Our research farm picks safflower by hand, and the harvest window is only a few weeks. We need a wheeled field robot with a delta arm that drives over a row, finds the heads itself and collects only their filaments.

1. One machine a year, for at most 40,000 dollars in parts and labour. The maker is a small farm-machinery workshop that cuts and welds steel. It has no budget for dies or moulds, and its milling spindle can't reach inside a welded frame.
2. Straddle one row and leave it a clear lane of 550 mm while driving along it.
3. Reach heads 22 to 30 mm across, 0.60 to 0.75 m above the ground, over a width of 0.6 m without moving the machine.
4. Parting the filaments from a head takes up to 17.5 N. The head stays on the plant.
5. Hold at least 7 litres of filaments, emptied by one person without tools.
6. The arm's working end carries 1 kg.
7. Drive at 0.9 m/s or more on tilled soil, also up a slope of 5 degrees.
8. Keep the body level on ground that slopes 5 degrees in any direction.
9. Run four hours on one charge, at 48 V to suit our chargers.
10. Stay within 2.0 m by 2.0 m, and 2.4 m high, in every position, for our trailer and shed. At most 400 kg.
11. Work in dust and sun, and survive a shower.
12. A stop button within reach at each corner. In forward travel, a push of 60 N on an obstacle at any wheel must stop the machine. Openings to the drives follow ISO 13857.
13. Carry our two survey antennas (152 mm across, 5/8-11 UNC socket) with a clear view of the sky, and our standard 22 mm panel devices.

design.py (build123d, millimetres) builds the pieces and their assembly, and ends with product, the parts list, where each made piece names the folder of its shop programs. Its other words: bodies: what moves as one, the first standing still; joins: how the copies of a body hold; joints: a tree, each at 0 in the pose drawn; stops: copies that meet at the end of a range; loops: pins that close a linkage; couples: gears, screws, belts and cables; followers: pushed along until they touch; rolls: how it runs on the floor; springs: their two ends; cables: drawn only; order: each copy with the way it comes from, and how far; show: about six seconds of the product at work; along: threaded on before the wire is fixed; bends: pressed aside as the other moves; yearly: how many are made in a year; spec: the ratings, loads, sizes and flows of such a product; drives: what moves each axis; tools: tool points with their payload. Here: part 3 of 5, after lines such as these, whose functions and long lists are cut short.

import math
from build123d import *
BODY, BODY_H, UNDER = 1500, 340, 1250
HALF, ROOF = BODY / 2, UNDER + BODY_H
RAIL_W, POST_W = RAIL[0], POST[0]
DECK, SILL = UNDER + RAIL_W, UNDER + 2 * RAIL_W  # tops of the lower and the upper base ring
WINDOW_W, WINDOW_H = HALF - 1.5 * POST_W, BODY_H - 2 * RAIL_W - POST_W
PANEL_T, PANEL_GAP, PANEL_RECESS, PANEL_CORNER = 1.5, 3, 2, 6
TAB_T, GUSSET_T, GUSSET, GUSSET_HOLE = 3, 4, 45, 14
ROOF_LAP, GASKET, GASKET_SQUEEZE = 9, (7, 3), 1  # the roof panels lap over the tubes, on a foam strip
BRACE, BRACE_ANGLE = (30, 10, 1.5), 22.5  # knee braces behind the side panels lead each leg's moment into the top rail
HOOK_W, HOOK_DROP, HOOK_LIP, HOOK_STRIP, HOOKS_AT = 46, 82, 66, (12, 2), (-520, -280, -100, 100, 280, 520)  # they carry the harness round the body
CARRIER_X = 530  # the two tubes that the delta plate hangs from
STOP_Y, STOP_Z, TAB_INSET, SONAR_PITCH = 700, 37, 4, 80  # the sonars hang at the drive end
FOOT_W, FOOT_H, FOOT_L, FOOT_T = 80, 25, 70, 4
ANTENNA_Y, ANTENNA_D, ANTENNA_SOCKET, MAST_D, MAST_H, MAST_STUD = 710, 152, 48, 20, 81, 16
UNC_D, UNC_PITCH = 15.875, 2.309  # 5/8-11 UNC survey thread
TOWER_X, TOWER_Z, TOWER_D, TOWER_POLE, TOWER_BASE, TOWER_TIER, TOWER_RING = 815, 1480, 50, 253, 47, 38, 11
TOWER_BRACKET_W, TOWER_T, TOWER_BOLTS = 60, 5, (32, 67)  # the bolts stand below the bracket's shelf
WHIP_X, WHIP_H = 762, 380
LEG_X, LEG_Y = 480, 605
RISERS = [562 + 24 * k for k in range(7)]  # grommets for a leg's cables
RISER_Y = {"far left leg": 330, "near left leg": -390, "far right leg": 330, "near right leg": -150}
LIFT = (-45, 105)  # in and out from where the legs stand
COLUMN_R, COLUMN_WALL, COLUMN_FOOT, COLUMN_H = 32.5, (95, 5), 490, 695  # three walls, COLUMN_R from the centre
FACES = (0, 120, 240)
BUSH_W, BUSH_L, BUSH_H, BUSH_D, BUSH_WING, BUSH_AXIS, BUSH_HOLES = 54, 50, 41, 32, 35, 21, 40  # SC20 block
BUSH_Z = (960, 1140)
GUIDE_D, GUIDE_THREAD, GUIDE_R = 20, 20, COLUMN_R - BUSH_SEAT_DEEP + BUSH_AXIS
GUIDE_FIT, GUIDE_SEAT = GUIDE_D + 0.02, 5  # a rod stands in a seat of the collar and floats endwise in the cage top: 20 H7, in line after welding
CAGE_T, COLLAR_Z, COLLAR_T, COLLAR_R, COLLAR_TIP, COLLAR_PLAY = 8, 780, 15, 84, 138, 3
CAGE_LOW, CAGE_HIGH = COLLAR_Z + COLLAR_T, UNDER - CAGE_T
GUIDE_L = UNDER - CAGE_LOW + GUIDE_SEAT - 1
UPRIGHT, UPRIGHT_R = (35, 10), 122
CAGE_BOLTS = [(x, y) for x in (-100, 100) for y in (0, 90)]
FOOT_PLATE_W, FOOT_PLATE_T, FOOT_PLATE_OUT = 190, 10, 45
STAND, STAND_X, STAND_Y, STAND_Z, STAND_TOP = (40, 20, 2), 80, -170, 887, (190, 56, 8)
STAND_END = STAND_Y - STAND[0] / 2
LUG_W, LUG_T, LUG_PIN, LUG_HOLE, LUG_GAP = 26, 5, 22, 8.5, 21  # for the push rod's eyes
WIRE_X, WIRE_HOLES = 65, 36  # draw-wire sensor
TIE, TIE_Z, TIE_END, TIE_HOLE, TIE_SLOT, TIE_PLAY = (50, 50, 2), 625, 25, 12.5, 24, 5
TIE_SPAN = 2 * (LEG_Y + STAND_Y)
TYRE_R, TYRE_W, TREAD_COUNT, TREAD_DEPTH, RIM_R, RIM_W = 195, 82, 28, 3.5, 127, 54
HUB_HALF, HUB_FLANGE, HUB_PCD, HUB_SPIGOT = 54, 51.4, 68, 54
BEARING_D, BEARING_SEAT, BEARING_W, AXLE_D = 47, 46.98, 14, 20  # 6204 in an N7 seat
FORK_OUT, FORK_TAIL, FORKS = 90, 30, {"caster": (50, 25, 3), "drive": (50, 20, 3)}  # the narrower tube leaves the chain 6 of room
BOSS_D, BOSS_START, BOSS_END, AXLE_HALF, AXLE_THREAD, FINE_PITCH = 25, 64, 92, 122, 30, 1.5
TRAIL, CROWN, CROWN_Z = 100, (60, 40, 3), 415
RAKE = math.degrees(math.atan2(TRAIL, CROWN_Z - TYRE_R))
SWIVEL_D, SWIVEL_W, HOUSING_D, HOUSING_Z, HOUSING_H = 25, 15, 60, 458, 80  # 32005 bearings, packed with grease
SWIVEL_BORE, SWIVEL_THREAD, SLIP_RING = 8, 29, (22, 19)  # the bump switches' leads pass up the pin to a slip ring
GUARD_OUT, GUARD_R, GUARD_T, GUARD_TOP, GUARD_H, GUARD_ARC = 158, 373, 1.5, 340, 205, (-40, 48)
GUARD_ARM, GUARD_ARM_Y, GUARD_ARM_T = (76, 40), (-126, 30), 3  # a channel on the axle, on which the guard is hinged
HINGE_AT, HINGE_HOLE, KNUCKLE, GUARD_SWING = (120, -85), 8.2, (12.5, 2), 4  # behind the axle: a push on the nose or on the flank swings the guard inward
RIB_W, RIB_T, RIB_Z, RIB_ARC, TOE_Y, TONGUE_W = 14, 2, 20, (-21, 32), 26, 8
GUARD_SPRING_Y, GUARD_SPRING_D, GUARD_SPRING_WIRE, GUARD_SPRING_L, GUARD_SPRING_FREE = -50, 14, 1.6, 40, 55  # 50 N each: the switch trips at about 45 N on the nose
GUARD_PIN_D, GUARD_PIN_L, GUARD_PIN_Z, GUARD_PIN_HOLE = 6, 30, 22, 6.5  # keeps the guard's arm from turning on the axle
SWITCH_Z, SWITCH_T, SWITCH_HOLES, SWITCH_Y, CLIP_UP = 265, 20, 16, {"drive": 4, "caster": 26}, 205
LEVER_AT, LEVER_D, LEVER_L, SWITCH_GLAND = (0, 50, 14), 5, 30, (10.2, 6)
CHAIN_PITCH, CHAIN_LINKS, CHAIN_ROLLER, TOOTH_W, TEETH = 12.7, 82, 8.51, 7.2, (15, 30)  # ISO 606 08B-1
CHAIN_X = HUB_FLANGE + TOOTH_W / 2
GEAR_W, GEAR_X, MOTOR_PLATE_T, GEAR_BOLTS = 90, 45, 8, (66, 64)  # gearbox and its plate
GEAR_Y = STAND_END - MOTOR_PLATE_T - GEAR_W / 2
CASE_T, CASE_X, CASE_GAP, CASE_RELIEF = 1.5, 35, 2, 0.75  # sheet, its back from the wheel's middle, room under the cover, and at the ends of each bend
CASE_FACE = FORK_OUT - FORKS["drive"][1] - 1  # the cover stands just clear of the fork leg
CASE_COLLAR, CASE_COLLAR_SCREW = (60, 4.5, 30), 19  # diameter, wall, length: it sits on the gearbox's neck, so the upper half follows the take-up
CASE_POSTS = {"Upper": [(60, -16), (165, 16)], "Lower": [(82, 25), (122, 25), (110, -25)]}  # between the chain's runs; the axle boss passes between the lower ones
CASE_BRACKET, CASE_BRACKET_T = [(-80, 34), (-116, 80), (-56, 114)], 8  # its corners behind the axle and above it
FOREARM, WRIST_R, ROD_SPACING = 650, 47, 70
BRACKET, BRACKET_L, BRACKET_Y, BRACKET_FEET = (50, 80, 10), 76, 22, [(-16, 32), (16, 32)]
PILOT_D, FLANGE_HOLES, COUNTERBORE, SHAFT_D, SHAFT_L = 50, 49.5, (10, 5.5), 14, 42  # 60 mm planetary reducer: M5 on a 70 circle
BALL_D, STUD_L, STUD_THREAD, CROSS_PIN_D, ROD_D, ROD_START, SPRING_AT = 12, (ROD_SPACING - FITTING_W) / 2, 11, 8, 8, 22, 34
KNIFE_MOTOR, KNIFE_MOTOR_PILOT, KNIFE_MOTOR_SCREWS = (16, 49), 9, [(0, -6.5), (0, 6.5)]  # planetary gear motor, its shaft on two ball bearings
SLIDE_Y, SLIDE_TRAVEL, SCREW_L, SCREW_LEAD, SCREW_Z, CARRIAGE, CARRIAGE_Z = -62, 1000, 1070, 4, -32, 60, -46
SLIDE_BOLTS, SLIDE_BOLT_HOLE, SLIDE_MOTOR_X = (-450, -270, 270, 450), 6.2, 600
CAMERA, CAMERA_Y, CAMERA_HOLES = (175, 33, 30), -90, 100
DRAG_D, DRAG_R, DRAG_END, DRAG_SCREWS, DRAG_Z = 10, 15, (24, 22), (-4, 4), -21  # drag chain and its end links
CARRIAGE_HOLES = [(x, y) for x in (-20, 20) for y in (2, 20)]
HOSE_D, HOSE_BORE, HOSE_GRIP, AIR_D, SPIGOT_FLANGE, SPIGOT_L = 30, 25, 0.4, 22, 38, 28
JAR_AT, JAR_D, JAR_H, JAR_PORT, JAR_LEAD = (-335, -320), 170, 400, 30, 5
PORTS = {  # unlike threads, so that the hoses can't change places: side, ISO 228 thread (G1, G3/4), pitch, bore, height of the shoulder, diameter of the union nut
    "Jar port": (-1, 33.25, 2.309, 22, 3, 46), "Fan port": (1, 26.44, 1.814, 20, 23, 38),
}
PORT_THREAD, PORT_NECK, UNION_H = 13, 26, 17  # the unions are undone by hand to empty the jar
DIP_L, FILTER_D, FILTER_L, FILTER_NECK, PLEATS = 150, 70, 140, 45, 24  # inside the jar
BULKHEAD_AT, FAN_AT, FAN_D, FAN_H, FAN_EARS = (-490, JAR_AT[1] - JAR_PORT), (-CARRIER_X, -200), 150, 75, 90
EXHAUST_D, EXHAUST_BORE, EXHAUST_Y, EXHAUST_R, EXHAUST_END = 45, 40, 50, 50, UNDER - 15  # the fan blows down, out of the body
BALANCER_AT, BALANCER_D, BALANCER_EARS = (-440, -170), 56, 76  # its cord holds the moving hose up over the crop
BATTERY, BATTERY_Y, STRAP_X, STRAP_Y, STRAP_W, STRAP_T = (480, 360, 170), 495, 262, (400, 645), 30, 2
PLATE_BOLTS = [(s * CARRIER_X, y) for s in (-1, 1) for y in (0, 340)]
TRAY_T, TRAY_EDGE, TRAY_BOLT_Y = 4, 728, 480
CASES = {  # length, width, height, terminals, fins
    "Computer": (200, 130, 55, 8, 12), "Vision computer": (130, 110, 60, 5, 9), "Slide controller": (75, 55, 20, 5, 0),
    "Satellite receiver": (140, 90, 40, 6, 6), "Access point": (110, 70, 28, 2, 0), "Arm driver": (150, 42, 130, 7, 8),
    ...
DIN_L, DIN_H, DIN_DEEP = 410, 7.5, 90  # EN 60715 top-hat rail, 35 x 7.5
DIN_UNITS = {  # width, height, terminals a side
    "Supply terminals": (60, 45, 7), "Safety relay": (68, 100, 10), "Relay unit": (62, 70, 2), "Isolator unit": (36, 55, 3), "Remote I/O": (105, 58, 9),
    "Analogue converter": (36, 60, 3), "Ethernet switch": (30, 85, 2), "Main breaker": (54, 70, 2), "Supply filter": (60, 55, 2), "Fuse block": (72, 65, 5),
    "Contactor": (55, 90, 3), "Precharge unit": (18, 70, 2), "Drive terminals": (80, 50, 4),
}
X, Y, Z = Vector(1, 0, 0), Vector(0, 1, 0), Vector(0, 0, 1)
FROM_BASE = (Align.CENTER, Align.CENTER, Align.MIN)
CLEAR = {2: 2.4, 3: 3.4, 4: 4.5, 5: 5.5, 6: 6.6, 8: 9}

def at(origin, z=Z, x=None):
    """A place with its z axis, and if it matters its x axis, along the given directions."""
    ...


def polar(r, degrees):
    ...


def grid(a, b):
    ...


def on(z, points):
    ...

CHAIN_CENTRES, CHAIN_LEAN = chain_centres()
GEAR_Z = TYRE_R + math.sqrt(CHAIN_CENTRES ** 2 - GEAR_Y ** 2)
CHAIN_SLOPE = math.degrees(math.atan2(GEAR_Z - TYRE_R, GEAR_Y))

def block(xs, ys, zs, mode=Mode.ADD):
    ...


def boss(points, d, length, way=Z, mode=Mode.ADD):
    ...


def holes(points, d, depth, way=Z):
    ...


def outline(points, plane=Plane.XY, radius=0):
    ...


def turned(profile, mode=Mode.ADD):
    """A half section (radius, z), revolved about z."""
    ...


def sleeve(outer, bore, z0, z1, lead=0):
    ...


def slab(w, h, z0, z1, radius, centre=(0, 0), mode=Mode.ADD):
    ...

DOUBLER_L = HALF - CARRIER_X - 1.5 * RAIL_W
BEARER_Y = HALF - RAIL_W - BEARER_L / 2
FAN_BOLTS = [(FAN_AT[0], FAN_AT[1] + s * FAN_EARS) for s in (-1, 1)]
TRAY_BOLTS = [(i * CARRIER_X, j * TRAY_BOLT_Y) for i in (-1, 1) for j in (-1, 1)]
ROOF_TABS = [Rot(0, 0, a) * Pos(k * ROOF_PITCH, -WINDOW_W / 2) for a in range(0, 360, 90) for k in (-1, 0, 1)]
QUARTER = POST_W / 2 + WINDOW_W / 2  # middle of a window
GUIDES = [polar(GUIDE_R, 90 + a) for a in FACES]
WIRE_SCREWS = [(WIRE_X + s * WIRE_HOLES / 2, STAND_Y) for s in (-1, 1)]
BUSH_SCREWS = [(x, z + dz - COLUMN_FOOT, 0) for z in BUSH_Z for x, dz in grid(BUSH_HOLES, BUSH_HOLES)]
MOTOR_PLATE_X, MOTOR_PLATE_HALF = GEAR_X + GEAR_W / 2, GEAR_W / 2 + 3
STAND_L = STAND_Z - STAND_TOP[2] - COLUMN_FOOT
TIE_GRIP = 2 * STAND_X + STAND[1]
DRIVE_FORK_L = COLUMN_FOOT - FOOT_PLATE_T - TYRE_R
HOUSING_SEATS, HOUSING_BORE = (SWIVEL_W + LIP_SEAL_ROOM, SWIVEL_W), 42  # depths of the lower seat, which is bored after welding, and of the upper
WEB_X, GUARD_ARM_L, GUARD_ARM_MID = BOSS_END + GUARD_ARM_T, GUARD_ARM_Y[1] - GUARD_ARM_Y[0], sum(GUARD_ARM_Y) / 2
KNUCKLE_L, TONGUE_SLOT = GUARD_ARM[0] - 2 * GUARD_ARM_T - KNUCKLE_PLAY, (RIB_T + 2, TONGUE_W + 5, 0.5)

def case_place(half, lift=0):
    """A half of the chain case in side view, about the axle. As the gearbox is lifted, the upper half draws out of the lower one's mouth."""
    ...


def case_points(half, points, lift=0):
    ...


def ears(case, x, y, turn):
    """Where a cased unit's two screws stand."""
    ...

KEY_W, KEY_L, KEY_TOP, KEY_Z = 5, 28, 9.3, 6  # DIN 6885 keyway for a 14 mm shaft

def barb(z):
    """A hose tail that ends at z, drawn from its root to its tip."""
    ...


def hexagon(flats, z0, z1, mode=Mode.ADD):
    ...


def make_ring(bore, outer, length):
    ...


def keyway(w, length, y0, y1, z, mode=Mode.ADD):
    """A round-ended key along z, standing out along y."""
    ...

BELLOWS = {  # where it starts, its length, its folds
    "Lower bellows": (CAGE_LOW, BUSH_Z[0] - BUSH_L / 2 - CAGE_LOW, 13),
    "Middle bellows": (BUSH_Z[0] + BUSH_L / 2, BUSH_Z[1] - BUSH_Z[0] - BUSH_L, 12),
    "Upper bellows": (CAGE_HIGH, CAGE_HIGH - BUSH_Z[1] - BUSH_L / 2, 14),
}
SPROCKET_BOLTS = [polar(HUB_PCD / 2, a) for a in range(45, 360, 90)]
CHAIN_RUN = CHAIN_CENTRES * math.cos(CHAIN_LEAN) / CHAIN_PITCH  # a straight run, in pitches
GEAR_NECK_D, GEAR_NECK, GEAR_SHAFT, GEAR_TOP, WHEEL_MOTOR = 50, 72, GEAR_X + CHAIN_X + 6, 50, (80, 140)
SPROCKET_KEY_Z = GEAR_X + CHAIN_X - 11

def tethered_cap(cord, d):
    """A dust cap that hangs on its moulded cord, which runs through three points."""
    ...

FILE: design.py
def make_arm_drive_shaft():
    with BuildPart() as shaft:
        boss([(0, 0, -14.8)], SHAFT_D - 0.01, SHAFT_L + 14.8)
        chamfer(shaft.edges().group_by(Axis.Z)[-1], 0.8)
        keyway(KEY_W, KEY_L, 4, 7, BRACKET_Y + BRACKET[2] - KEY_Z, Mode.SUBTRACT)
    return shaft.part


def make_ball_stud():
    with BuildPart() as stud:
        Sphere(BALL_D / 2)
        boss([(0, 0, 0)], 5, STUD_L + 8)
        hexagon(9, STUD_L - 4, STUD_L)
    return stud.part


def make_ball_socket():
    """The rod runs along +z, and the stud enters from +y."""
    with BuildPart() as socket:
        boss([(0, -8, 0)], 17, 10.4, Y)
        turned([(0, 5), (2.3, 5), (2.3, 9), (5.5, 20), (5.5, SPRING_AT - 1.5), (4.9, SPRING_AT - 1.5), (4.9, SPRING_AT + 1.5), (5.5, SPRING_AT + 1.5), (5.5, 46), (0, 46)])
        Sphere(BALL_D / 2 + 0.03, mode=Mode.SUBTRACT)
        holes([(0, 0, ROD_START)], ROD_D + 0.1, 30)
    return socket.part


def make_forearm_rod():
    return make_ring(ROD_D - 2, ROD_D, FOREARM - 2 * ROD_START)


def make_cross_spring():
    """Along z from one rod's axis to the other's, with an eye round each socket."""
    with BuildPart() as spring:
        sleeve(7, 5.4, 14, ROD_SPACING - 14)
        for z, way in ((0, 1), (ROD_SPACING, -1)):
            with Locations(at((0, 0, z), X)):
                Torus(5.45, 0.4)
            boss([(0, 0, z + way * 5.5)], 0.7, 9, Z * way)
            boss([(0, -3.2, z + way * 14.4)], 0.7, 6.4, Y)
    return spring.part


def make_knife_motor():
    d, length = KNIFE_MOTOR
    with BuildPart() as motor:
        turned([(0, 1.5), (KNIFE_MOTOR_PILOT / 2, 1.5), (KNIFE_MOTOR_PILOT / 2, 0), (d / 2, 0), (d / 2, -24), (d / 2 - 0.3, -24), (d / 2 - 0.3, 1 - length), (d / 2 - 1.3, -length), (0, -length)])
        for s in (-1, 1):
            block((-0.8, 0.8), (s * 5 - 0.2, s * 5 + 0.2), (-length - 2, -length))
        holes([(0, 0, -8)], 3.1, 10)
        holes(on(0, KNIFE_MOTOR_SCREWS), 2, 4.5, -Z)
    return motor.part


def make_knife_motor_shaft():
    with BuildPart() as shaft:
        boss([(0, 0, -7.9)], 3, 19.9)
        block((1, 2), (-2, 2), (4, 12), Mode.SUBTRACT)
    return shaft.part


def make_hall_sensor():
    with BuildPart() as sensor:
        turned([(0, 0), (3.4, 0), (3.4, 2), (4, 2), (4, 33), (3.4, 33), (3.4, 40), (0, 40)])
    return sensor.part


# Camera slide: z = 0 is the delta plate's underside

def make_slide_base():
    end = SCREW_L / 2
    with BuildPart() as base:
        block((-end - 15, SLIDE_MOTOR_X), (-CARRIAGE / 2, CARRIAGE / 2), (-3.8, 0))
        block((-end - 15, end + 15), (-CARRIAGE / 2, CARRIAGE / 2), (-12, 0))
        block((-end, end), (-7.5, 7.5), (-22, -12))  # the rail
        for s in (-1, 1):
            block((s * end, s * (end + 15)), (-22, 22), (-43, -12))  # bearing blocks
        block((SLIDE_MOTOR_X - 6, SLIDE_MOTOR_X), (-28.2, 28.2), (SCREW_Z - 28.2, -3.8))  # NEMA 23 face
        holes([(-end - 15, 0, SCREW_Z)], 10.1, SCREW_L + 30, X)
        holes([(SLIDE_MOTOR_X - 6, 0, SCREW_Z)], 38.2, 6, X)
        holes([(x, 0, 0) for x in SLIDE_BOLTS], 5, 11, -Z)
    return base.part


def make_slide_screw():
    end = SCREW_L / 2
    with BuildPart() as screw:
        turned([(0, -end - 14), (5, -end - 14), (5, 0.1 - end), (6, 0.1 - end), (6, end - 0.1), (5, end - 0.1), (5, end + 25), (10, end + 25), (10, end + 52), (4, end + 52), (4, SLIDE_MOTOR_X + 8), (0, SLIDE_MOTOR_X + 8)])
    return screw.part


def make_slide_carriage():
    half = CARRIAGE / 2
    with BuildPart() as carriage:
        block((-half, half), (-half, half), (CARRIAGE_Z, -14))
        block((-half, half), (-7.55, 7.55), (-22.05, -14), Mode.SUBTRACT)
        holes([(-half, 0, SCREW_Z)], 12.2, CARRIAGE, X)
        holes(on(CARRIAGE_Z, CARRIAGE_HOLES), 4, 6.5)
        holes([(x, half, DRAG_Z) for x in DRAG_SCREWS], 3, 10, -Y)
    return carriage.part


def make_slide_motor():
    with BuildPart() as motor:
        slab(56.4, 56.4, -56, 0, 5)
        boss([(0, 0, 0)], 38.1, 1.6)
        holes([(0, 0, -8.2)], 8.2, 10)
        slab(10, 6, -50, -42, 1, (0, 31.2))
    return motor.part


def make_slide_switch():
    with BuildPart() as switch:
        block((-13, 13), (0, 2), (-12, 0))
        block((-13, 13), (1.5, 12), (-24, 0))
    return switch.part


def make_drag_chain_end():
    """Screwed on by its side, y = 0."""
    length, wide = DRAG_END
    with BuildPart() as link:
        block((-length / 2, length / 2), (0, wide), (-DRAG_D / 2, DRAG_D / 2))
        fillet(link.edges().filter_by(Axis.Y), 3)
        holes([(x, 0, 0) for x in DRAG_SCREWS], CLEAR[3], wide, Y)
    return link.part


def make_camera():
    with BuildPart() as camera:
        slab(*CAMERA[:2], -CAMERA[2], 0, 12)
        holes([(s * 60, 0, -CAMERA[2]) for s in (-1, 1)], 20, 2)  # lenses, 120 apart
        holes([(s * CAMERA_HOLES / 2, 0, 0) for s in (-1, 1)], 4, 7, -Z)
    return camera.part


# Suction

def make_jar():
    """A blown jar with its five-lobed end upward."""
    r, lobe = JAR_D / 2, JAR_D / 4 - 1
    with BuildPart() as jar:
        for inset, mode in ((0, Mode.ADD), (2, Mode.SUBTRACT)):
            turned([(0, JAR_LEAD + 1 - inset), (r - 4 - inset, JAR_LEAD + 1 - inset), (r - 4 - inset, 20), (r - inset, 28), (r - inset, JAR_H - 70), (r - 22 - inset, JAR_H - 28 - inset), (20, JAR_H - 8 - inset), (0, JAR_H - 8 - inset)], mode)
            with Locations(*on(JAR_H - lobe - 2, [polar(r - lobe - 0.7, a) for a in range(18, 360, 72)])):
                Sphere(lobe - inset, rotation=(0, 0, 7), mode=mode)
            slab(46 - 2 * inset, 2 * JAR_PORT + 46 - 2 * inset, JAR_H - 40, JAR_H - inset, 22 - inset, mode=mode)
        holes([(0, s * JAR_PORT, JAR_H - 3) for s in (-1, 1)], PORT_NECK, 4)
    return jar.part


def make_jar_lid():
    r = JAR_D / 2
    with BuildPart() as lid:
        turned([(0, 0), (r - JAR_LEAD, 0), (r, JAR_LEAD), (r, 18), (r - 4, 18), (r - 4, JAR_LEAD + 1), (r - 8, JAR_LEAD + 1), (r - 8, 2), (0, 2)])
    return lid.part


def port_body(name, below):
    """A threaded stub on a flange, with its neck going down into the jar."""
    _, thread, _, bore, high, union = PORTS[name]
    top = high + PORT_THREAD
    turned([(bore / 2, -below), (PORT_NECK / 2, -below), (PORT_NECK / 2, 0), (union / 2, 0), (union / 2, 2.5), (thread / 2, 2.5), (thread / 2, top - 1), (thread / 2 - 1, top), (bore / 2, top)])


def make_jar_port():
    """Its dip tube turns the florets along the jar's wall, so that they settle below the filter."""
    with BuildPart() as port:
        port_body("Jar port", DIP_L)
        boss([(0, 0, -DIP_L)], PORT_NECK, 2)
        with BuildSketch(Plane.YZ):
            with Locations((0, 22 - DIP_L)):
                SlotOverall(38, AIR_D - 1, rotation=90)
        extrude(amount=PORT_NECK, mode=Mode.SUBTRACT)
    return port.part


def make_fan_port():
    with BuildPart() as port:
        port_body("Fan port", FILTER_NECK)
    return port.part


def make_union(name):
    """A ribbed nut that turns on its hose tail, over a flat seal; the three are drawn as one"""
    _, thread, _, bore, _, d = PORTS[name]
    with BuildPart() as union:
        turned([(thread / 2, 0), (d / 2, 0), (d / 2, UNION_H), (HOSE_BORE / 2, UNION_H), *barb(UNION_H + SPIGOT_L), (bore / 2, UNION_H + SPIGOT_L), (bore / 2, PORT_THREAD), (thread / 2, PORT_THREAD)])
        holes(on(2, [polar(d / 2 + 2, a) for a in range(0, 360, 30)]), 7, UNION_H)
    return union.part


def make_jar_filter():
    """Air passes the pleats, 0.1 m2 of them, at 0.13 m/s; their fleece is drawn solid"""
    r, core = FILTER_D / 2, PORTS["Fan port"][3]
    with BuildPart() as cartridge:
        extrude(outline([polar(r - 1 - 14 * (k % 2), 180 * k / PLEATS) for k in range(2 * PLEATS)]), amount=FILTER_L, dir=-Z)
        boss([(0, 0, -4), (0, 0, -FILTER_L)], FILTER_D, 4)
        holes([(0, 0, -4)], 36, FILTER_L - 8, -Z)
        holes([(0, 0, 0)], core, 4, -Z)
        sleeve(PORT_NECK + 6, PORT_NECK, 0, 12)  # pushed on to the port's neck
    return cartridge.part


def port_top(name):
    side, *_, high, _ = PORTS[name]
    return Vector(JAR_AT[0], JAR_AT[1] + side * JAR_PORT, DECK + JAR_H + high + UNION_H)


HOSES = {  # from the jar's port, to; the loop's height and radius
    "Suction hose": (port_top("Jar port"), Vector(*BULKHEAD_AT, DECK + 4), 1800, 70),
    "Fan hose": (port_top("Fan port"), Vector(*FAN_AT, SILL + FAN_H), 1810, 60),
}


def hose(line, radius, d, bore):
    """It starts along z, and runs in the plane xz."""
    with BuildPart() as part:
        with BuildLine(Plane.XZ):
            FilletPolyline(*line, radius=radius)
        with BuildSketch():
            Circle(d / 2)
            Circle((bore - HOSE_GRIP) / 2, mode=Mode.SUBTRACT)
        sweep()
    return part.part


def make_hose(name):
    start, end, high, radius = HOSES[name]
    span, top = math.hypot(end.X - start.X, end.Y - start.Y), high - start.Z
    return hose([(0, 0), (0, top), (span, top), (span, end.Z - start.Z)], radius, HOSE_D, HOSE_BORE)


OUTLET = Vector(-FAN_D / 2, EXHAUST_Y, FAN_H / 2)  # the root of the fan's outlet tail


def make_exhaust_hose():
    out = SPIGOT_L + EXHAUST_R
    return hose([(0, 0), (0, out), (SILL + OUTLET.Z - EXHAUST_END, out)], EXHAUST_R, EXHAUST_D, EXHAUST_BORE)


def make_balancer():
    r = BALANCER_D / 2
    with BuildPart() as balancer:
        boss([(0, -13, -r - 1)], BALANCER_D, 26, Y)
        fillet(balancer.edges().filter_by(GeomType.CIRCLE), 4)
        slab(BALANCER_EARS + 14, 26, -3, 0, 4)
        block((-14, 14), (-9, 9), (-10, 0))
        boss([(0, 0, -r)], 9, r + 6, -Z)
        holes([(s * BALANCER_EARS / 2, 0, 0) for s in (-1, 1)], CLEAR[4], 3, -Z)
    return balancer.part


def make_fan():
    r = FAN_D / 2
    with BuildPart() as fan:
        Cylinder(r, FAN_H, align=FROM_BASE)
        fillet(fan.edges().group_by(Axis.Z)[-1], 8)
        boss([OUTLET + X * r], EXHAUST_BORE, r + SPIGOT_L, -X)
        slab(28, 2 * FAN_EARS + 22, 0, TRAY_T, 8)
        boss([(0, 0, FAN_H)], HOSE_BORE, SPIGOT_L)
        boss([(-45, 0, FAN_H)], 10, 6)
        holes([(0, 0, 14)], FAN_D - 10, FAN_H - 30)
        holes([OUTLET + X * r], EXHAUST_BORE - 4, r + SPIGOT_L, -X)
        holes([(0, 0, 20)], AIR_D, FAN_H + SPIGOT_L)
        holes([(0, s * FAN_EARS, 0) for s in (-1, 1)], CLEAR[6], TRAY_T)
    return fan.part


# Electrics

BATTERY_POSTS = [(200, 55), (200, -55), (200, 0), (200, 110), (-200, 60)]  # plus, minus, and the management unit's data, on switch and charging input


def make_battery():
    with BuildPart() as battery:
        slab(*BATTERY[:2], 0, BATTERY[2], 6)
        chamfer(battery.edges().group_by(Axis.Z)[-1], 3)
        boss(on(BATTERY[2], BATTERY_POSTS), 22, 12)
        for s in (-1, 1):  # carrying handles, folded flat
            slab(56, 140, BATTERY[2], BATTERY[2] + 8, 14, (s * 140, 25))
            slab(36, 120, BATTERY[2], BATTERY[2] + 8, 6, (s * 140, 25), Mode.SUBTRACT)
    return battery.part


def case_terminals(name):
    length, _, high, count, _ = CASES[name]
    return [((k - (count - 1) / 2) * (length - 10) / count, 0, high + 8) for k in range(count)]


def make_case(name):
    """A cased unit on two ears, with its sockets on top."""
    length, wide, high, _, fins = CASES[name]
    with BuildPart() as case:
        slab(length, wide, 0, high, 3)
        slab(length + 22, min(wide, 30), 0, 2, 4)
        if fins:
            with Locations(*[((k - (fins - 1) / 2) * (length - 10) / fins, s * wide / 2, high / 2 + 4) for k in range(fins) for s in (-1, 1)]):
                Box(5, 0.4 * wide, high, mode=Mode.SUBTRACT)
        with Locations(*[(x, y, z - 4) for x, y, z in case_terminals(name)]):
            Box(12, 14, 8)
        holes(on(0, ears(name, 0, 0, 0)), CLEAR[4], 2)
    return case.part


def make_din_rail():
    half = [(12.5, 1), (12.5, DIN_H), (17.5, DIN_H), (17.5, DIN_H - 1), (13.5, DIN_H - 1), (13.5, 0)]
    with BuildPart() as rail:
        extrude(outline(half + [(-y, z) for y, z in half[::-1]], Plane.YZ), amount=DIN_L / 2, both=True)
        holes([(s * (DIN_L / 2 - 30), 0, 0) for s in (-1, 1)], CLEAR[4], 1)
    return rail.part


def din_terminals(name):
    wide, high, count = DIN_UNITS[name]
    return [((k - (count - 1) / 2) * wide / count, s * (DIN_DEEP / 2 - 10), high - 9) for s in (1, -1) for k in range(count)]


def make_din_unit(name):
    wide, high, count = DIN_UNITS[name]
    deep = DIN_DEEP / 2
    half = [(17.5, DIN_H), (17.5, DIN_H - 1), (15.5, DIN_H - 1), (15.5, 3), (deep, 3), (deep, high - 15), (22.5, high - 15), (22.5, high)]
    with BuildPart() as unit:
        extrude(outline(half + [(-y, z) for y, z in half[::-1]], Plane.YZ), amount=wide / 2, both=True)
        boss(din_terminals(name), min(8, wide // count), 6, -Z)
    return unit.part


def barrel():
    """The M22 x 1.5 barrel of a panel device; the panel's face is z = 0."""
    boss([(0, 0, 0)], 22, 16, -Z)


def make_stop_head():
    with BuildPart() as head:
        turned([(0, 0), (14.5, 0), (14.5, 8), (11, 9), (11, 14), (20, 15), (20, 21), (17, 25), (9, 27), (0, 27.5)])
        barrel()
    return head.part


def make_bezel():
    with BuildPart() as bezel:
        turned([(0, 0), (14.5, 0), (14.5, 8), (12.8, 10), (11.6, 10), (11.6, 4), (0, 4)])
        barrel()
    return bezel.part


def make_button_cap():
    with BuildPart() as cap:
        boss([(0, 0, 4)], 23, 7)
        fillet(cap.edges().group_by(Axis.Z)[-1], 1)
    return cap.part


def make_selector_knob():
    with BuildPart() as knob:
        boss([(0, 0, 4)], 23, 7)
        slab(7, 24, 11, 24, 3)
    return knob.part


BLOCK_DEEP = 48


def make_contact_block():
    with BuildPart() as part:
        boss([(0, 0, -TAB_T)], 29, 6, -Z)
        slab(30, 30, -22, -TAB_T - 6, 2)
        slab(38, 24, -BLOCK_DEEP, -22, 1)
        holes([(0, 0, 0)], 22, 18, -Z)
    return part.part


def make_lamp():
    with BuildPart() as lamp:
        boss([(0, 0, 0)], 29, 12)
        fillet(lamp.edges().group_by(Axis.Z)[-1], 4)
        boss([(0, 0, 0)], 22, BLOCK_DEEP, -Z)
    return lamp.part


def make_ring_nut():
    with BuildPart() as nut:
        hexagon(27, -TAB_T - 5, -TAB_T)
        holes([(0, 0, 0)], 22, 10, -Z)
    return nut.part


def make_sonar():
    with BuildPart() as sonar:
        turned([(0, 4), (12, 4), (14, 14), (16, 14), (16, 0), (11, 0), (11, -BLOCK_DEEP), (0, -BLOCK_DEEP)])
    return sonar.part


def make_charging_socket():
    with BuildPart() as socket:
        turned([(0, 18), (12, 18), (13, 17), (13, 4), (15, 4), (15, 0), (11, 0), (11, -28), (8, -28), (8, -BLOCK_DEEP), (0, -BLOCK_DEEP)])
    return socket.part


def make_antenna_base():
    r = ANTENNA_D / 2
    with BuildPart() as base:
        turned([(0, 20), (UNC_D / 2, 20), (UNC_D / 2, 0), (24, 0), (39, 24), (58, 24), (r - 2, 34), (0, 34)])
    return base.part


def make_antenna_rim():
    with BuildPart() as rim:
        sleeve(ANTENNA_D, ANTENNA_D - 12, 34, 40, 1.5)
    return rim.part


def make_antenna_dome():
    r = ANTENNA_D / 2 - 2
    with BuildPart() as dome:
        with BuildSketch(Plane.XZ):
            with BuildLine():
                Polyline((0, 64), (0, 40), (r, 40), (r - 2, 44))
                TangentArc((0, 64), (r - 2, 44), tangent=(1, 0))
            make_face()
        revolve(axis=Axis.Z)
    return dome.part


def make_antenna_plug():
    """A TNC elbow under the antenna's base; its lead leaves toward the mast."""
    with BuildPart() as plug:
        boss([(0, 0, 5)], 15, 19)
        block((-5, 5), (-5, 5), (-10, 5))
        boss([(0, 0, -5)], 8, 14, X)
    return plug.part


def make_antenna_cap():
    """The socket's dust cap, hanging by its ring."""
    with BuildPart() as cap:
        sleeve(17.5, 15, 22, 24)
        tethered_cap([(-8.6, 0, 23), (-12, 0, -2), (-1, 0, -25)], 17)
    return cap.part


def make_whip():
    with BuildPart() as whip:
        turned([(0, 0), (15, 0), (15, 8), (5, 20), (3, 38), (2.5, 62), (6, 62), (6, 82), (1.5, 84), (1.5, WHIP_H), (0, WHIP_H)])
    return whip.part


def make_tower_pole():
    with BuildPart() as pole:
        turned([(0, -16), (11, -16), (11, 0), (16, 0), (16, 5), (11, 5), (11, TOWER_POLE), (0, TOWER_POLE)])
    return pole.part


def make_tower_part(high):
    with BuildPart() as part:
        Cylinder(TOWER_D / 2, high, align=FROM_BASE)
        chamfer(part.edges().filter_by(GeomType.CIRCLE), 0.8)
    return part.part


# Where each copy stands, and the order in which it is fitted.
# Screws, set screws and studs in metal threads of the legs, the wheels and the arm go in with medium thread locker

places, bodies = {}, {"frame": []}
joins, joints, loops, couples, drives, springs, stops, followers, cables, tyres = ([] for _ in range(10))


def place_of(copy):
    name, _, number = copy.rpartition("-")
    return places[name][int(number) - 1]


def point(place, p):
    return (place * Pos(Vector(p))).position


def xyz(v):
    return [round(c, 4) for c in Vector(v)]


def join(how, copies, *others):
    joins.extend([a, b, how] for a in ([copies] if isinstance(copies, str) else copies) for b in others)


class Bench:
    """A sub-assembly: its own frame of coordinates, the body it belongs to, and its steps."""

    def __init__(self, frame=Location(), body="frame", steps=None):
        self.frame, self.body, self.steps = frame, body, [] if steps is None else steps

    def moved(self, place=Location(), body=None):
        return Bench(self.frame * place, body or self.body, self.steps)

    def aside(self, place=Location(), body=None):
        return Bench(self.frame * place, body or self.body)

    def point(self, p):
        return point(self.frame, p)

    def way(self, v):
        return self.point(v) - self.frame.position

    def add(self, name, place=Location(), body=None):
        places.setdefault(name, []).append(self.frame * place)
        copy = f"{name}-{len(places[name])}"
        bodies.setdefault(body or self.body, []).append(copy)
        return copy

    def step(self, copies, *moves, **more):
        """moves: the way back out of its place, as straight moves."""
        if len(moves) == 1:
            more.update({"from": xyz(self.way(moves[0]).normalized()), "travel": round(Vector(moves[0]).length, 1)})
        elif moves:
            more["path"] = [xyz(self.way(m)) for m in moves]
        self.steps.append({"put": list(copies), **more})
        return copies

    def put(self, name, place=Location(), *moves, body=None, **more):
        return self.step([self.add(name, place, body)], *moves, **more)[0]

    def put_all(self, name, spots, *moves):
        return self.step([self.add(name, place) for place in spots], *moves)

    def screws(self, name, points, way=Z, travel=60):
        """Screws or nuts that bear at these points and come from that side."""
        return self.put_all(name, [at(p, way) for p in points], Vector(way) * travel)

    def take(self, group, name, *moves):
        self.steps.append({"group": name, "steps": group.steps})
        self.step(["@" + name], *moves)

    def joint(self, name, kind, parent, p, axis, moves=None, **more):
        joints.append({"name": name, "type": kind, "on": parent, "moves": moves or name, "at": xyz(self.point(p)), "axis": xyz(self.way(axis)), **more})


SIDES = [Rot(0, 0, 90 * k) for k in range(4)]  # caster end, right, drive end, left
WINDOWS = [side * at((s * QUARTER, PANEL_RECESS + PANEL_T + GUSSET_T - HALF, SILL + WINDOW_H / 2), -Y, X) for side in SIDES for s in (-1, 1)]
ROOF_SEAT = ROOF + GASKET[1] - GASKET_SQUEEZE
HANGERS = {  # the outer face of each plate under the base ring, at the middle of its top edge
    "Control plate": [at((0, TAB_INSET - HALF, UNDER), -Y, X)], "Sonar plate": [at((0, HALF - TAB_INSET, UNDER), Y, -X)],
    "Stop tab": [at((i * (HALF - TAB_INSET - 2), j * STOP_Y, UNDER), X * i, Y * i) for j in (-1, 1) for i in (-1, 1)],
}

def weld_frame(bench):
    """MIG welded in a jig, then painted."""
    rings = [[bench.put("Base rail", side * Pos(0, RAIL_W / 2 - HALF, z - RAIL_W / 2), Z * 100) for side in SIDES] for z in (DECK, SILL)]
    lower, upper = rings
    for k in range(4):
        join("weld", lower[k], lower[k - 1], upper[k])
        join("weld", upper[k], upper[k - 1])
    level = UNDER + RAIL_W / 2
    for s, end in ((-1, lower[0]), (1, lower[2])):
        cross = bench.put("Cross member", Pos(0, s * LEG_Y, level), Z * -100)
        join("weld", cross, lower[1], lower[3])
        for i in (-1, 1):
            for x, y in CAGE_BOLTS:
                host = bench.put("Leg bearer", at((i * LEG_X + x, s * BEARER_Y, level), Z, Y * s), Z * -100) if y else cross
                join("weld", bench.put("Leg sleeve", Pos(i * LEG_X + x, s * (LEG_Y + y), UNDER), Z * 100), host)
                if y:
                    join("weld", host, cross, end)
    for s in (-1, 1):
        bearer = bench.put("Battery bearer", at((s * STRAP_X, BEARER_Y, level), Z, Y), Z * -100)
        join("weld", bearer, cross, end, bench.put("Carrier sleeve", Pos(s * STRAP_X, STRAP_Y[1], UNDER), Z * 100))
    for name, s in (("Left carrier", -1), ("Right carrier", 1)):
        carrier = bench.put(name, at((s * CARRIER_X, 0, DECK + RAIL_W / 2), Z, Y), Z * 100)
        sleeves = bench.put_all("Carrier sleeve", [Pos(x, y, DECK) for x, y in PLATE_BOLTS + TRAY_BOLTS + FAN_BOLTS if x * s > 0], Z * 100)
        bars = bench.put_all("Cable bar", [at((0, RISER_Y[leg], DECK + RAIL_W / 2), Z, X * s) for leg in LEGS if LEGS[leg][0] == s], Z * 100)
        join("weld", carrier, upper[0], upper[2], "Cross member-1", "Cross member-2", *sleeves, *bars)
        join("weld", bars, upper[2 - s])
        for j, cross in ((-1, "Cross member-1"), (1, "Cross member-2")):
            join("weld", bench.put("Leg doubler", Pos(s * (HALF - RAIL_W - DOUBLER_L / 2), j * LEG_Y, DECK + RAIL_W / 2), Z * 100), cross, carrier, upper[2 - s])
    line, middle = POST_W / 2 - HALF, SILL + WINDOW_H / 2
    corners = bench.put_all("Post", [side * at((line, line, middle), Y, Z) for side in SIDES], Z * 100)
    mids = [bench.put("Tower post" if k == 1 else "Post", side * at((0, line, middle), Y, Z), Z * 100) for k, side in enumerate(SIDES)]
    join("weld", bench.put_all("Post sleeve", [at((HALF, 0, TOWER_Z - z), -X) for z in TOWER_BOLTS], X * 60), mids[1])
    tops = [bench.put("Top rail", side * Pos(0, line, ROOF - POST_W / 2), Z * 100) for side in SIDES]
    beam = bench.put("Roof beam", at((0, 0, ROOF - POST_W / 2), Z, Y), Z * 100)
    join("weld", beam, tops[0], tops[2])
    for s, top in ((1, tops[1]), (-1, tops[3])):
        bar = bench.put("Roof bar", Pos(s * QUARTER, 0, ROOF - POST_W / 2), Z * 100)
        join("weld", bar, beam, top)
        join("weld", bench.put_all("Cable hook", [at((x, -POST_W / 2, ROOF - POST_W), Z, -Y) for x in HOOKS_AT if x * s > 0], Z * 150), bar)
        braces = [at((s * (HALF - POST_W + BRACE[1] / 2), j * LEG_Y, SILL), X * j, Z.rotate(Axis.X, -j * BRACE_ANGLE)) for j in (-1, 1)]
        join("weld", bench.put_all("Knee brace", braces, X * s * 60), upper[2 - s], top)
    for k in range(4):
        join("weld", [corners[k], mids[k]], upper[k], tops[k])
        join("weld", tops[k], tops[k - 1])
        side = bench.moved(SIDES[k])
        join("weld", side.put_all("Cable hook", [at((x, POST_W - HALF, ROOF - POST_W), Z, Y) for x in HOOKS_AT], Z * 150), tops[k])
        spots = [SIDES[k].inverse() * w * Pos(x, y) * Rot(0, 0, a) for w in WINDOWS[2 * k:2 * k + 2] for (x, y), a in zip(grid(WINDOW_W, WINDOW_H), (0, 270, 90, 180))]
        gussets = side.put_all("Gusset", spots, Y * -60)
        join("weld", gussets[::2], upper[k])
        join("weld", gussets[1::2], tops[k])
    for x, y in grid(2 * QUARTER, 2 * QUARTER):
        tabs = bench.put_all("Roof tab", [Pos(x, y, ROOF_SEAT) * tab * Rot(0, 180, 0) for tab in ROOF_TABS], Z * 60)
        bar = "Roof bar-1" if x > 0 else "Roof bar-2"
        for k, rail in enumerate((tops[0] if y < 0 else bar, tops[1] if x > 0 else beam, tops[2] if y > 0 else bar, tops[3] if x < 0 else beam)):
            join("weld", tabs[3 * k:3 * k + 3], rail)
    for name, rails in (("Control plate", [0]), ("Sonar plate", [2]), ("Stop tab", [3, 1, 3, 1])):
        for plate, k in zip(bench.put_all(name, [p * Pos(0, 0, -TAB_T) for p in HANGERS[name]], Z * -60), rails):
            join("weld", plate, lower[k])
    for k in (0, 2, 3):
        foot = bench.put("Antenna foot", SIDES[k] * (at((0, -HALF, ROOF), Z, Y) if k < 3 else at((0, 2 * TAB_INSET + FOOT_T - HALF, ROOF), Z, -Y)), Z * 60)
        join("weld", foot, tops[k])
        if k < 3:
            join("weld", bench.put("Antenna mast", SIDES[k] * Pos(0, -ANTENNA_Y, ROOF + FOOT_H), Z * 60), foot)


def roof_way(x, y):
    """Out from under the antennas' feet."""
    return Z * 8, Vector(-math.copysign(70, x), -math.copysign(70, y)), Z * 200


def line_frame(bench):
    for k, place in enumerate(places["Cable bar"], 1):
        join("snap", bench.put_all("Grommet", [place * Pos(x, 0) for x in RISERS], Z * 400), f"Cable bar-{k}")
    for x, y in grid(2 * QUARTER, 2 * QUARTER):
        join("glue", bench.put("Roof gasket", Pos(x, y, ROOF), *roof_way(x, y)), "Roof beam-1", "Top rail-1" if y < 0 else "Top rail-3")


def lugs(bench, z, way, plate):
    spots = [at((0, STAND_Y + s * (LUG_GAP + LUG_T) / 2 + way * LUG_T / 2, z), Y * -way, X) for s in (-1, 1)]
    for spot in spots:
        join("weld", bench.put("Lug", spot, Z * 60 * way), plate)


def fork_legs(bench, kind, crown):
    """bench stands at the wheel's centre, square to the robot."""
    rake, (deep, wide, _) = 0 if kind == "drive" else RAKE, FORKS[kind]
    for s in (-1, 1):
        leg = bench.put(f"{kind.title()} fork leg", at((s * (FORK_OUT - wide / 2), 0, 0), -X, Z.rotate(Axis.X, -rake)), Z * -100)
        join("weld", leg, crown)
        if kind == "drive":
            join("weld", bench.put("Foot rib", at((s * (FORK_OUT - wide / 2), -deep / 2, DRIVE_FORK_L), X, -Y), Z * -150), leg, crown)
        join("weld", bench.put("Axle boss", at((s * BOSS_START, 0, 0), X * s), X * s * 60), leg)


def weld_column(column, kind, outboard, hub):
    turned_over = Rot(0, 90 - 90 * outboard, 0)  # the foot and the motor plate serve for either side
    foot = column.put(f"{kind.title()} foot", Pos(0, 0, COLUMN_FOOT - FOOT_PLATE_T / 2) * turned_over * Pos(0, 0, -FOOT_PLATE_T / 2))
    walls = [column.put("Column wall", Rot(0, 0, a) * at((0, COLUMN_R, COLUMN_FOOT), -Y, X), Y.rotate(Axis.Z, a) * 100) for a in FACES]
    for k in range(3):
        join("weld", walls[k], walls[k - 1], foot)
    join("weld", column.put("Column cap", Pos(0, 0, COLUMN_FOOT + COLUMN_H), Z * 60), *walls)
    if kind == "caster":
        join("weld", column.put("Swivel housing", Pos(0, -TRAIL, HOUSING_Z), Z * -100), foot)
    posts = column.put_all("Stand post", [at((s * STAND_X, STAND_Y, COLUMN_FOOT + STAND_L / 2), X, Z) for s in (-outboard, outboard)], Z * 100)
    top = column.put("Stand top", Pos(0, STAND_Y, STAND_Z - STAND_TOP[2]), Z * 60)
    join("weld", posts, foot, top)
    lugs(column, STAND_Z, 1, top)
    if kind == "drive":
        join("weld", column.put("Motor plate", at((outboard * MOTOR_PLATE_X, STAND_END - MOTOR_PLATE_T / 2, GEAR_Z), -Y, X) * turned_over * Pos(0, 0, -MOTOR_PLATE_T / 2), Y * -60), foot, *posts)
        fork = Bench(hub, column.body, column.steps)
        fork_legs(fork, kind, foot)
        bracket = fork.put("Case bracket", at((-outboard * (CASE_FACE + CASE_BRACKET_T / 2), 0, 0), X, Y), Y * -60)
        join("weld", bracket, f"Drive fork leg-{len(places['Drive fork leg']) - (outboard + 1) // 2}")


def fit_guides(leg, name):
    """Bushes and bellows are set on the column, and each rod is let down through them; then the bushes are screwed tight."""
    for a in FACES:
        face = leg.moved(Rot(0, 0, a))
        guide, cuffs = face.aside(Pos(0, GUIDE_R), "frame"), []
        middle = guide.put("Middle bellows", Pos(0, 0, BELLOWS["Middle bellows"][0]), body=name)
        for bellows, z, s in (("Lower bellows", BUSH_Z[0], -1), ("Upper bellows", BUSH_Z[1], 1)):
            join("press", guide.put("Ball bush", Pos(0, -BUSH_AXIS, z), Z * s * 40, body=name), middle)
            start, length, _ = BELLOWS[bellows]
            cuffs.append(guide.put(bellows, at((0, 0, start), Z * -s, X * -s), Z * s * 40))
            join("clamp", guide.put("Bellows clip", at((0, 0, start - s * 0.5), Z * -s, X * -s), Z * s * 40), cuffs[-1])
            springs.append({"copy": cuffs[-1], "from": ["frame", xyz(guide.point((0, 0, start)))], "to": [name, xyz(guide.point((0, 0, start - s * length)))]})
        face.take(guide, f"{name} guide {a}", Y * 120)
        join("press", cuffs, face.put("Guide rod", Pos(0, GUIDE_R, CAGE_LOW - GUIDE_SEAT), Z * (GUIDE_L + 20), body="frame"))
        face.screws("Screw M5x40", [(x, GUIDE_R - BUSH_AXIS + BUSH_WING, COLUMN_FOOT + z) for x, z, _ in BUSH_SCREWS], Y)
    for x, y in GUIDES:
        leg.put("Screw M8x25", at((x, y, COLLAR_Z), -Z), Z * -35, Vector(x, y) * 5, body="frame")


def fit_push_rod(leg, name):
    low, high = STAND_Z + LUG_PIN, CAGE_HIGH - LUG_PIN
    cage, base = leg.moved(body="frame"), Pos(0, STAND_Y, low)
    _, housing, ram = leg.step([leg.add("Push rod drive", base), leg.add("Push rod tube", base), cage.add("Push rod ram", Pos(0, STAND_Y, high))], X * -200)
    for bench, z in ((leg, low), (cage, high)):
        bench.screws("Screw M8x45", [(0, STAND_Y - LUG_GAP / 2 - LUG_T, z)], -Y)
        bench.put("Lock nut M8", at((0, STAND_Y + LUG_GAP / 2 + LUG_T, z), Y), Y * 15, X * -60)
    cage.put("Draw-wire sensor", Pos(WIRE_X, STAND_Y, CAGE_HIGH), Y * -100)
    cage.screws("Screw M4x16", on(UNDER, WIRE_SCREWS))
    leg.screws("Wire eye", [(WIRE_X, STAND_Y, STAND_Z)])
    leg.joint(name + " lift", "slide", "frame", (0, 0, BUSH_Z[0]), -Z, name, range=list(LIFT))
    drives.append({"joint": name + " lift", "by": [ram, housing], "rated": 2000, "peak": 2500, "speed": 6, "brake": True})


def fit_caster(leg, name, hub):
    body = name + " caster"
    swivel = leg.moved(Pos(0, -TRAIL, HOUSING_Z))
    for z, s in ((HOUSING_SEATS[0], -1), (HOUSING_H - HOUSING_SEATS[1], 1)):
        cup, _ = swivel.step([swivel.add("Swivel cup", at((0, 0, z), Z * s)), swivel.add("Swivel cone", at((0, 0, z), Z * s), body)], Z * s * 40)
        join("press", cup, f"Swivel housing-{len(places['Swivel housing'])}")
    join("press", swivel.put("Lip seal", Location(), Z * -30), f"Swivel housing-{len(places['Swivel housing'])}")
    fork = Bench(hub, body)
    crown = fork.put("Fork crown", Pos(0, TRAIL, CROWN_Z + CROWN[1] / 2 - TYRE_R))
    pin = fork.put("Swivel pin", Pos(0, TRAIL, CROWN_Z + CROWN[1] - TYRE_R), Z * 60)
    join("weld", pin, crown)
    fork_legs(fork, "caster", crown)
    leg.take(fork, body + " fork", Z * -150)
    swivel.put("Washer M20", Pos(0, 0, HOUSING_H), Z * 40, body=body)
    swivel.put("Lock nut M20", Pos(0, 0, HOUSING_H + 3), Z * 40, body=body)  # sets the bearings
    cap = swivel.put("Dust cap", Pos(0, 0, HOUSING_H), Z * 50)
    seat = Pos(0, 0, HOUSING_H + SWIVEL_THREAD)
    stator, rotor = swivel.step([swivel.add("Slip ring stator", seat), swivel.add("Slip ring rotor", seat, body)], Z * 40)
    join("press", cap, f"Swivel housing-{len(places['Swivel housing'])}", stator)
    join("glue", rotor, pin)
    swivel.joint(body, "hinge", name, (0, 0, HOUSING_H / 2), Z)
    return body


def side_view(outboard, x):
    """A drive leg's side view about its axle, so far inboard of the wheel's middle."""
    return at((-outboard * x, 0, TYRE_R), X, Y)


def weld_case(leg, half, outboard):
    """Returns a half of the chain case on its own bench. Its posts are screwed to the cover while they are TIG welded."""
    view, inboard, bench = side_view(outboard, CASE_X) * case_place(half), X * -outboard, leg.aside()
    case = bench.moved(at(view.position, inboard, view.x_axis.direction))
    sheet = case.put(half + " chain case")
    join("weld", bench.put_all("Case post", [at(point(view, p) + inboard * CASE_T, inboard) for p in CASE_POSTS[half]], inboard * 60), sheet)
    if half == "Upper":
        join("weld", case.put("Case collar", Rot(180, 0, 0), Z * -60), sheet)
    return case


def fit_chain_cover(leg, outboard):
    """The lower half floats on the hub while the cover slides up, until the screws draw both against the bracket."""
    screw = "Cover screw, thread lock"
    leg.put("Chain cover", side_view(outboard, CASE_FACE - CASE_T / 2), Z * -450)
    for part, half, lift in ((screw, "Lower", CASE_BRACKET_T), ("Washer M6", "Upper", 0), (screw, "Upper", 1.6)):
        leg.screws(part, [point(side_view(outboard, CASE_FACE + lift), p) for p in case_points(half, CASE_POSTS[half])], X * -outboard)


def fit_wheel(fork, name, spin, case=None):
    """fork stands at the wheel's centre; spin is the rim's place. A driven wheel brings the lower chain case with it, behind its sprocket."""
    body = name + " wheel"
    wheel = Bench(spin, body)
    rim, tyre = wheel.step([wheel.add("Rim"), wheel.add("Tyre")])
    for s in (-1, 1):
        seat = at((0, 0, s * (HUB_HALF - BEARING_W)), Z * s)
        outer, _ = wheel.step([wheel.add("Bearing outer ring", seat), wheel.add("Bearing inner ring", seat, fork.body)], Z * s * 40)
        join("press", outer, rim)
        if s < 0:
            wheel.put("Bearing spacer", Pos(0, 0, BEARING_W - HUB_HALF), Z * 120, body=fork.body)
    if case:
        wheel.take(case, name + " lower case", Z * 60)
        wheel.put("Wheel sprocket", Pos(0, 0, CHAIN_X), Z * 40)
        wheel.screws("Button screw M6x16", on(HUB_FLANGE + TOOTH_W, SPROCKET_BOLTS))
    for s in (-1, 1):
        wheel.put("Wheel spacer", at((0, 0, s * HUB_HALF), Z * s), Z * s * 40, body=fork.body)
    fork.take(wheel, body, (Y.rotate(Axis.X, CHAIN_SLOPE) if case else Z) * -300)
    fork.put("Axle", at((0, 0, 0), X), X * 260)
    fork.joint(body, "hinge", fork.body, (0, 0, 0), X)
    tyres.append([body, tyre])


def fit_guard(fork, name, s):
    """s: its side of the wheel. Returns its rim."""
    side, hinge = Rot(0, 90 - 90 * s, 0), Vector(s * HINGE_AT[0], HINGE_AT[1])
    arm = fork.put("Guard arm", side * at((BOSS_END, GUARD_ARM_MID, 0), X, -Z), X * s * 60)
    fork.put("Lock nut M20", at((s * WEB_X, 0, 0), X * s), X * s * 60)
    guard = fork.aside(side, name)
    skin = guard.put("Guard", Pos(GUARD_OUT - GUARD_R, 0, s * (GUARD_TOP - GUARD_H / 2 - TYRE_R)))
    rim = guard.put("Guard rim", Pos(GUARD_OUT - GUARD_R, 0, s * (GUARD_TOP - TAB_T / 2 - TYRE_R)), X * -100)
    ribs = guard.put_all("Guard rib", [Pos(0, 0, i * RIB_Z) for i in (-1, 1)], X * -100)
    join("weld", [rim, *ribs], skin)
    join("weld", ribs, guard.put("Guard knuckle", Pos(*HINGE_AT, -KNUCKLE_L / 2), Z * -s * 80))
    seats = [Vector(WEB_X, GUARD_SPRING_Y, i * RIB_Z) for i in (-1, 1)]
    for copy, p in zip(guard.put_all("Guard spring", [at(p, X) for p in seats], X * -60), seats):
        springs.append({"copy": copy, "from": [fork.body, xyz(guard.point(p))], "to": [name, xyz(guard.point(p + X * GUARD_SPRING_L))]})
    fork.take(guard, name, X * s * 150)
    fork.screws("Screw M8x90", [hinge - Z * GUARD_ARM[0] / 2], -Z, 100)
    fork.put("Lock nut M8", Pos(hinge + Z * GUARD_ARM[0] / 2), Z * 18, X * -s * 15, Z * 110, X * s * 200)  # only snug: the screw is the hinge's pin
    fork.joint(name, "hinge", fork.body, hinge, Z * s, range=[0, GUARD_SWING])
    stops.extend({"joint": name, "at": end, "between": [ribs[0], arm]} for end in (0, GUARD_SWING))
    return rim


def fit_guards(fork, name, kind):
    rake, (deep, wide, _) = 0 if kind == "drive" else RAKE, FORKS[kind]
    for s, hand in ((-1, "left"), (1, "right")):
        seat, body = fork.moved(at((s * FORK_OUT, SWITCH_Y[kind], SWITCH_Z - TYRE_R), X * s, Y * s)), f"{name} {hand} lever"
        _, lever = seat.step([seat.add("Bump switch"), seat.add("Switch lever", Pos(LEVER_AT), body)], Z * 60)
        seat.screws(f"Pan screw M4x{SWITCH_T + wide}", [(i * SWITCH_HOLES / 2, 0, SWITCH_T) for i in (-1, 1)])
        leg = f"{kind.title()} fork leg-{len(places[kind.title() + ' fork leg']) + (s - 1) // 2}"
        way = 1 if rake else -1
        flank = fork.moved(Rot(-rake, 0, 0) * at((s * (FORK_OUT - wide / 2), -way * deep / 2, CLIP_UP), Y * -way, X * way))
        join("glue", flank.put("Cable clip", Location(), Z * 20, X * s * way * 150), leg)
        join("press", fork.put("Guard pin", at((s * WEB_X, 0, GUARD_PIN_Z), X * s), X * s * 50), leg)
        rim = fit_guard(fork, f"{name} {hand} guard", s)
        seat.joint(body, "hinge", fork.body, LEVER_AT, -X, range=[0, 22])
        followers.append({"joint": body, "between": [lever, rim], "toward": -1})


def wheel_drive(leg, name, outboard):
    """Returns the chain's place, the motor sprocket, and the rim's place that brings its teeth into the chain."""
    lean = math.degrees(CHAIN_LEAN)
    chain = at((-outboard * CHAIN_X, GEAR_Y, GEAR_Z), X * outboard, Vector(0, -GEAR_Y, TYRE_R - GEAR_Z))
    sprocket = chain * Rot(0, 0, 90 - lean - 4 * 360 / TEETH[0])  # its set screw faces the mouth of the case
    shaft = sprocket * at((0, 0, GEAR_X + CHAIN_X), -Z, Y)
    case = at((outboard * GEAR_X, GEAR_Y, GEAR_Z), X * -outboard, Y * -outboard)
    body = name + " sprocket"
    unit = leg.aside()
    gearbox, motor, output = unit.step([unit.add("Wheel gearbox", case), unit.add("Wheel motor", case * at((0, GEAR_TOP, -GEAR_W / 2), -Y, X) * Rot(0, 0, -90 * outboard)), unit.add("Wheel drive shaft", shaft, body)])
    unit.moved(shaft, body).put("Key 6x22", at((0, 6.5, SPROCKET_KEY_Z), Y, Z), Y * 20)
    upper = weld_case(leg, "Upper", outboard)
    unit.take(upper, name + " upper case", X * -outboard * 80)
    Bench(upper.frame, name, unit.steps).screws("Set screw M5x8", [(-GEAR_NECK_D / 2 - 8, 0, -CASE_COLLAR_SCREW)], -X, 30)
    hub = unit.moved(sprocket, body)
    small = hub.put("Motor sprocket", Location(), Z * -60)
    hub.screws("Set screw M6x10", [(22.5, 0, 14)], X, 30)
    leg.take(unit, name + " drive", Y * -150)
    for s, away in ((-1, Z * -500), (1, X * outboard * 150)):  # under the foot and over it
        bolts = [Vector(outboard * MOTOR_PLATE_X + i * GEAR_BOLTS[0] / 2, STAND_END, GEAR_Z + s * GEAR_BOLTS[1] / 2) for i in (-1, 1)]
        for part, lift in (("Washer M8", 0), ("Screw M8x25", 1.6)):
            leg.put_all(part, [at(p + Y * lift, Y) for p in bolts], Y * 65, away)
    leg.joint(body, "hinge", name, (0, GEAR_Y, GEAR_Z), X)
    drives.append({"joint": name + " wheel", "by": [gearbox, output], "rated": 120, "peak": 300, "speed": 300, "brake": True})
    phase = 90 - lean - (math.ceil(CHAIN_RUN) - CHAIN_RUN) * 360 / TEETH[1]
    return chain, small, leg.frame * chain * Pos(CHAIN_CENTRES, 0, CHAIN_X) * Rot(0, 0, phase) * Rot(180, 0, 0)


LEGS = {"far left leg": (-1, 1), "near left leg": (-1, -1), "far right leg": (1, 1), "near right leg": (1, -1)}


def leg_frame(name):
    i, j = LEGS[name]
    return Pos(i * LEG_X, j * LEG_Y) * Rot(0, 0, 90 - 90 * j)


def fit_leg(bench, name):
    i, j = LEGS[name]
    kind, hub = "drive" if j > 0 else "caster", Pos(i * LEG_X, j * LEG_Y, TYRE_R)
    leg = Bench(leg_frame(name), name)
    weld_column(leg, kind, i * j, hub)
    cage = leg.aside(body="frame")
    collar = cage.put("Collar", Pos(0, 0, COLLAR_Z))
    uprights = cage.put_all("Upright", [Rot(0, 0, a) * Pos(0, -UPRIGHT_R, CAGE_LOW) for a in FACES], Z * 100)
    top = cage.put("Cage top", Pos(0, 0, CAGE_HIGH), Z * 60)
    join("weld", uprights, collar, top)
    lugs(cage, CAGE_HIGH, -1, top)
    leg.take(cage, name + " cage", Z * 450)
    fit_guides(leg, name)
    fit_push_rod(leg, name)
    if kind == "drive":
        fork = Bench(hub, name, leg.steps)
        chain, small, spin = wheel_drive(leg, name, i)
        fit_wheel(fork, name, spin, weld_case(leg, "Lower", i))
        belt = leg.put("Chain", chain, in_place="wound")
        fit_chain_cover(leg, i)
        couples.append({"follows": name + " sprocket", "drive": name + " wheel", "between": [small, f"Wheel sprocket-{len(places['Chain'])}"], "belt": belt})
    else:
        fork = Bench(hub, fit_caster(leg, name, hub), leg.steps)
        fit_wheel(fork, name, hub * at((0, 0, 0), X * -i))
    fit_guards(fork, name, kind)
    bench.take(leg, name, Z * -20, Y * j * 500)
    for s in (-1, 1):
        bench.moved(leg.frame).put_all("Screw M8x30", [at((x, y, CAGE_HIGH), -Z) for x, y in CAGE_BOLTS if x * s > 0], Z * -45, X * s * 60, Y * 300)


def pin_tie(bench, name):
    i, j = LEGS[name]
    pin = bench.moved(Pos(i * LEG_X, j * TIE_SPAN / 2, TIE_Z), name)
    pin.put_all("Tie spacer", [at((s * (STAND_X - STAND[1] / 2), 0, 0), X * -s) for s in (-1, 1)], Z * 45, Y * j * 45, X * i * 500)
    pin.screws("Screw M12x200", [(-i * TIE_GRIP / 2, 0, 0)], X * -i, 220)
    pin.put("Lock nut M12", at((i * TIE_GRIP / 2, 0, 0), X * i), X * i * 250)  # only snug: the screw is a pin
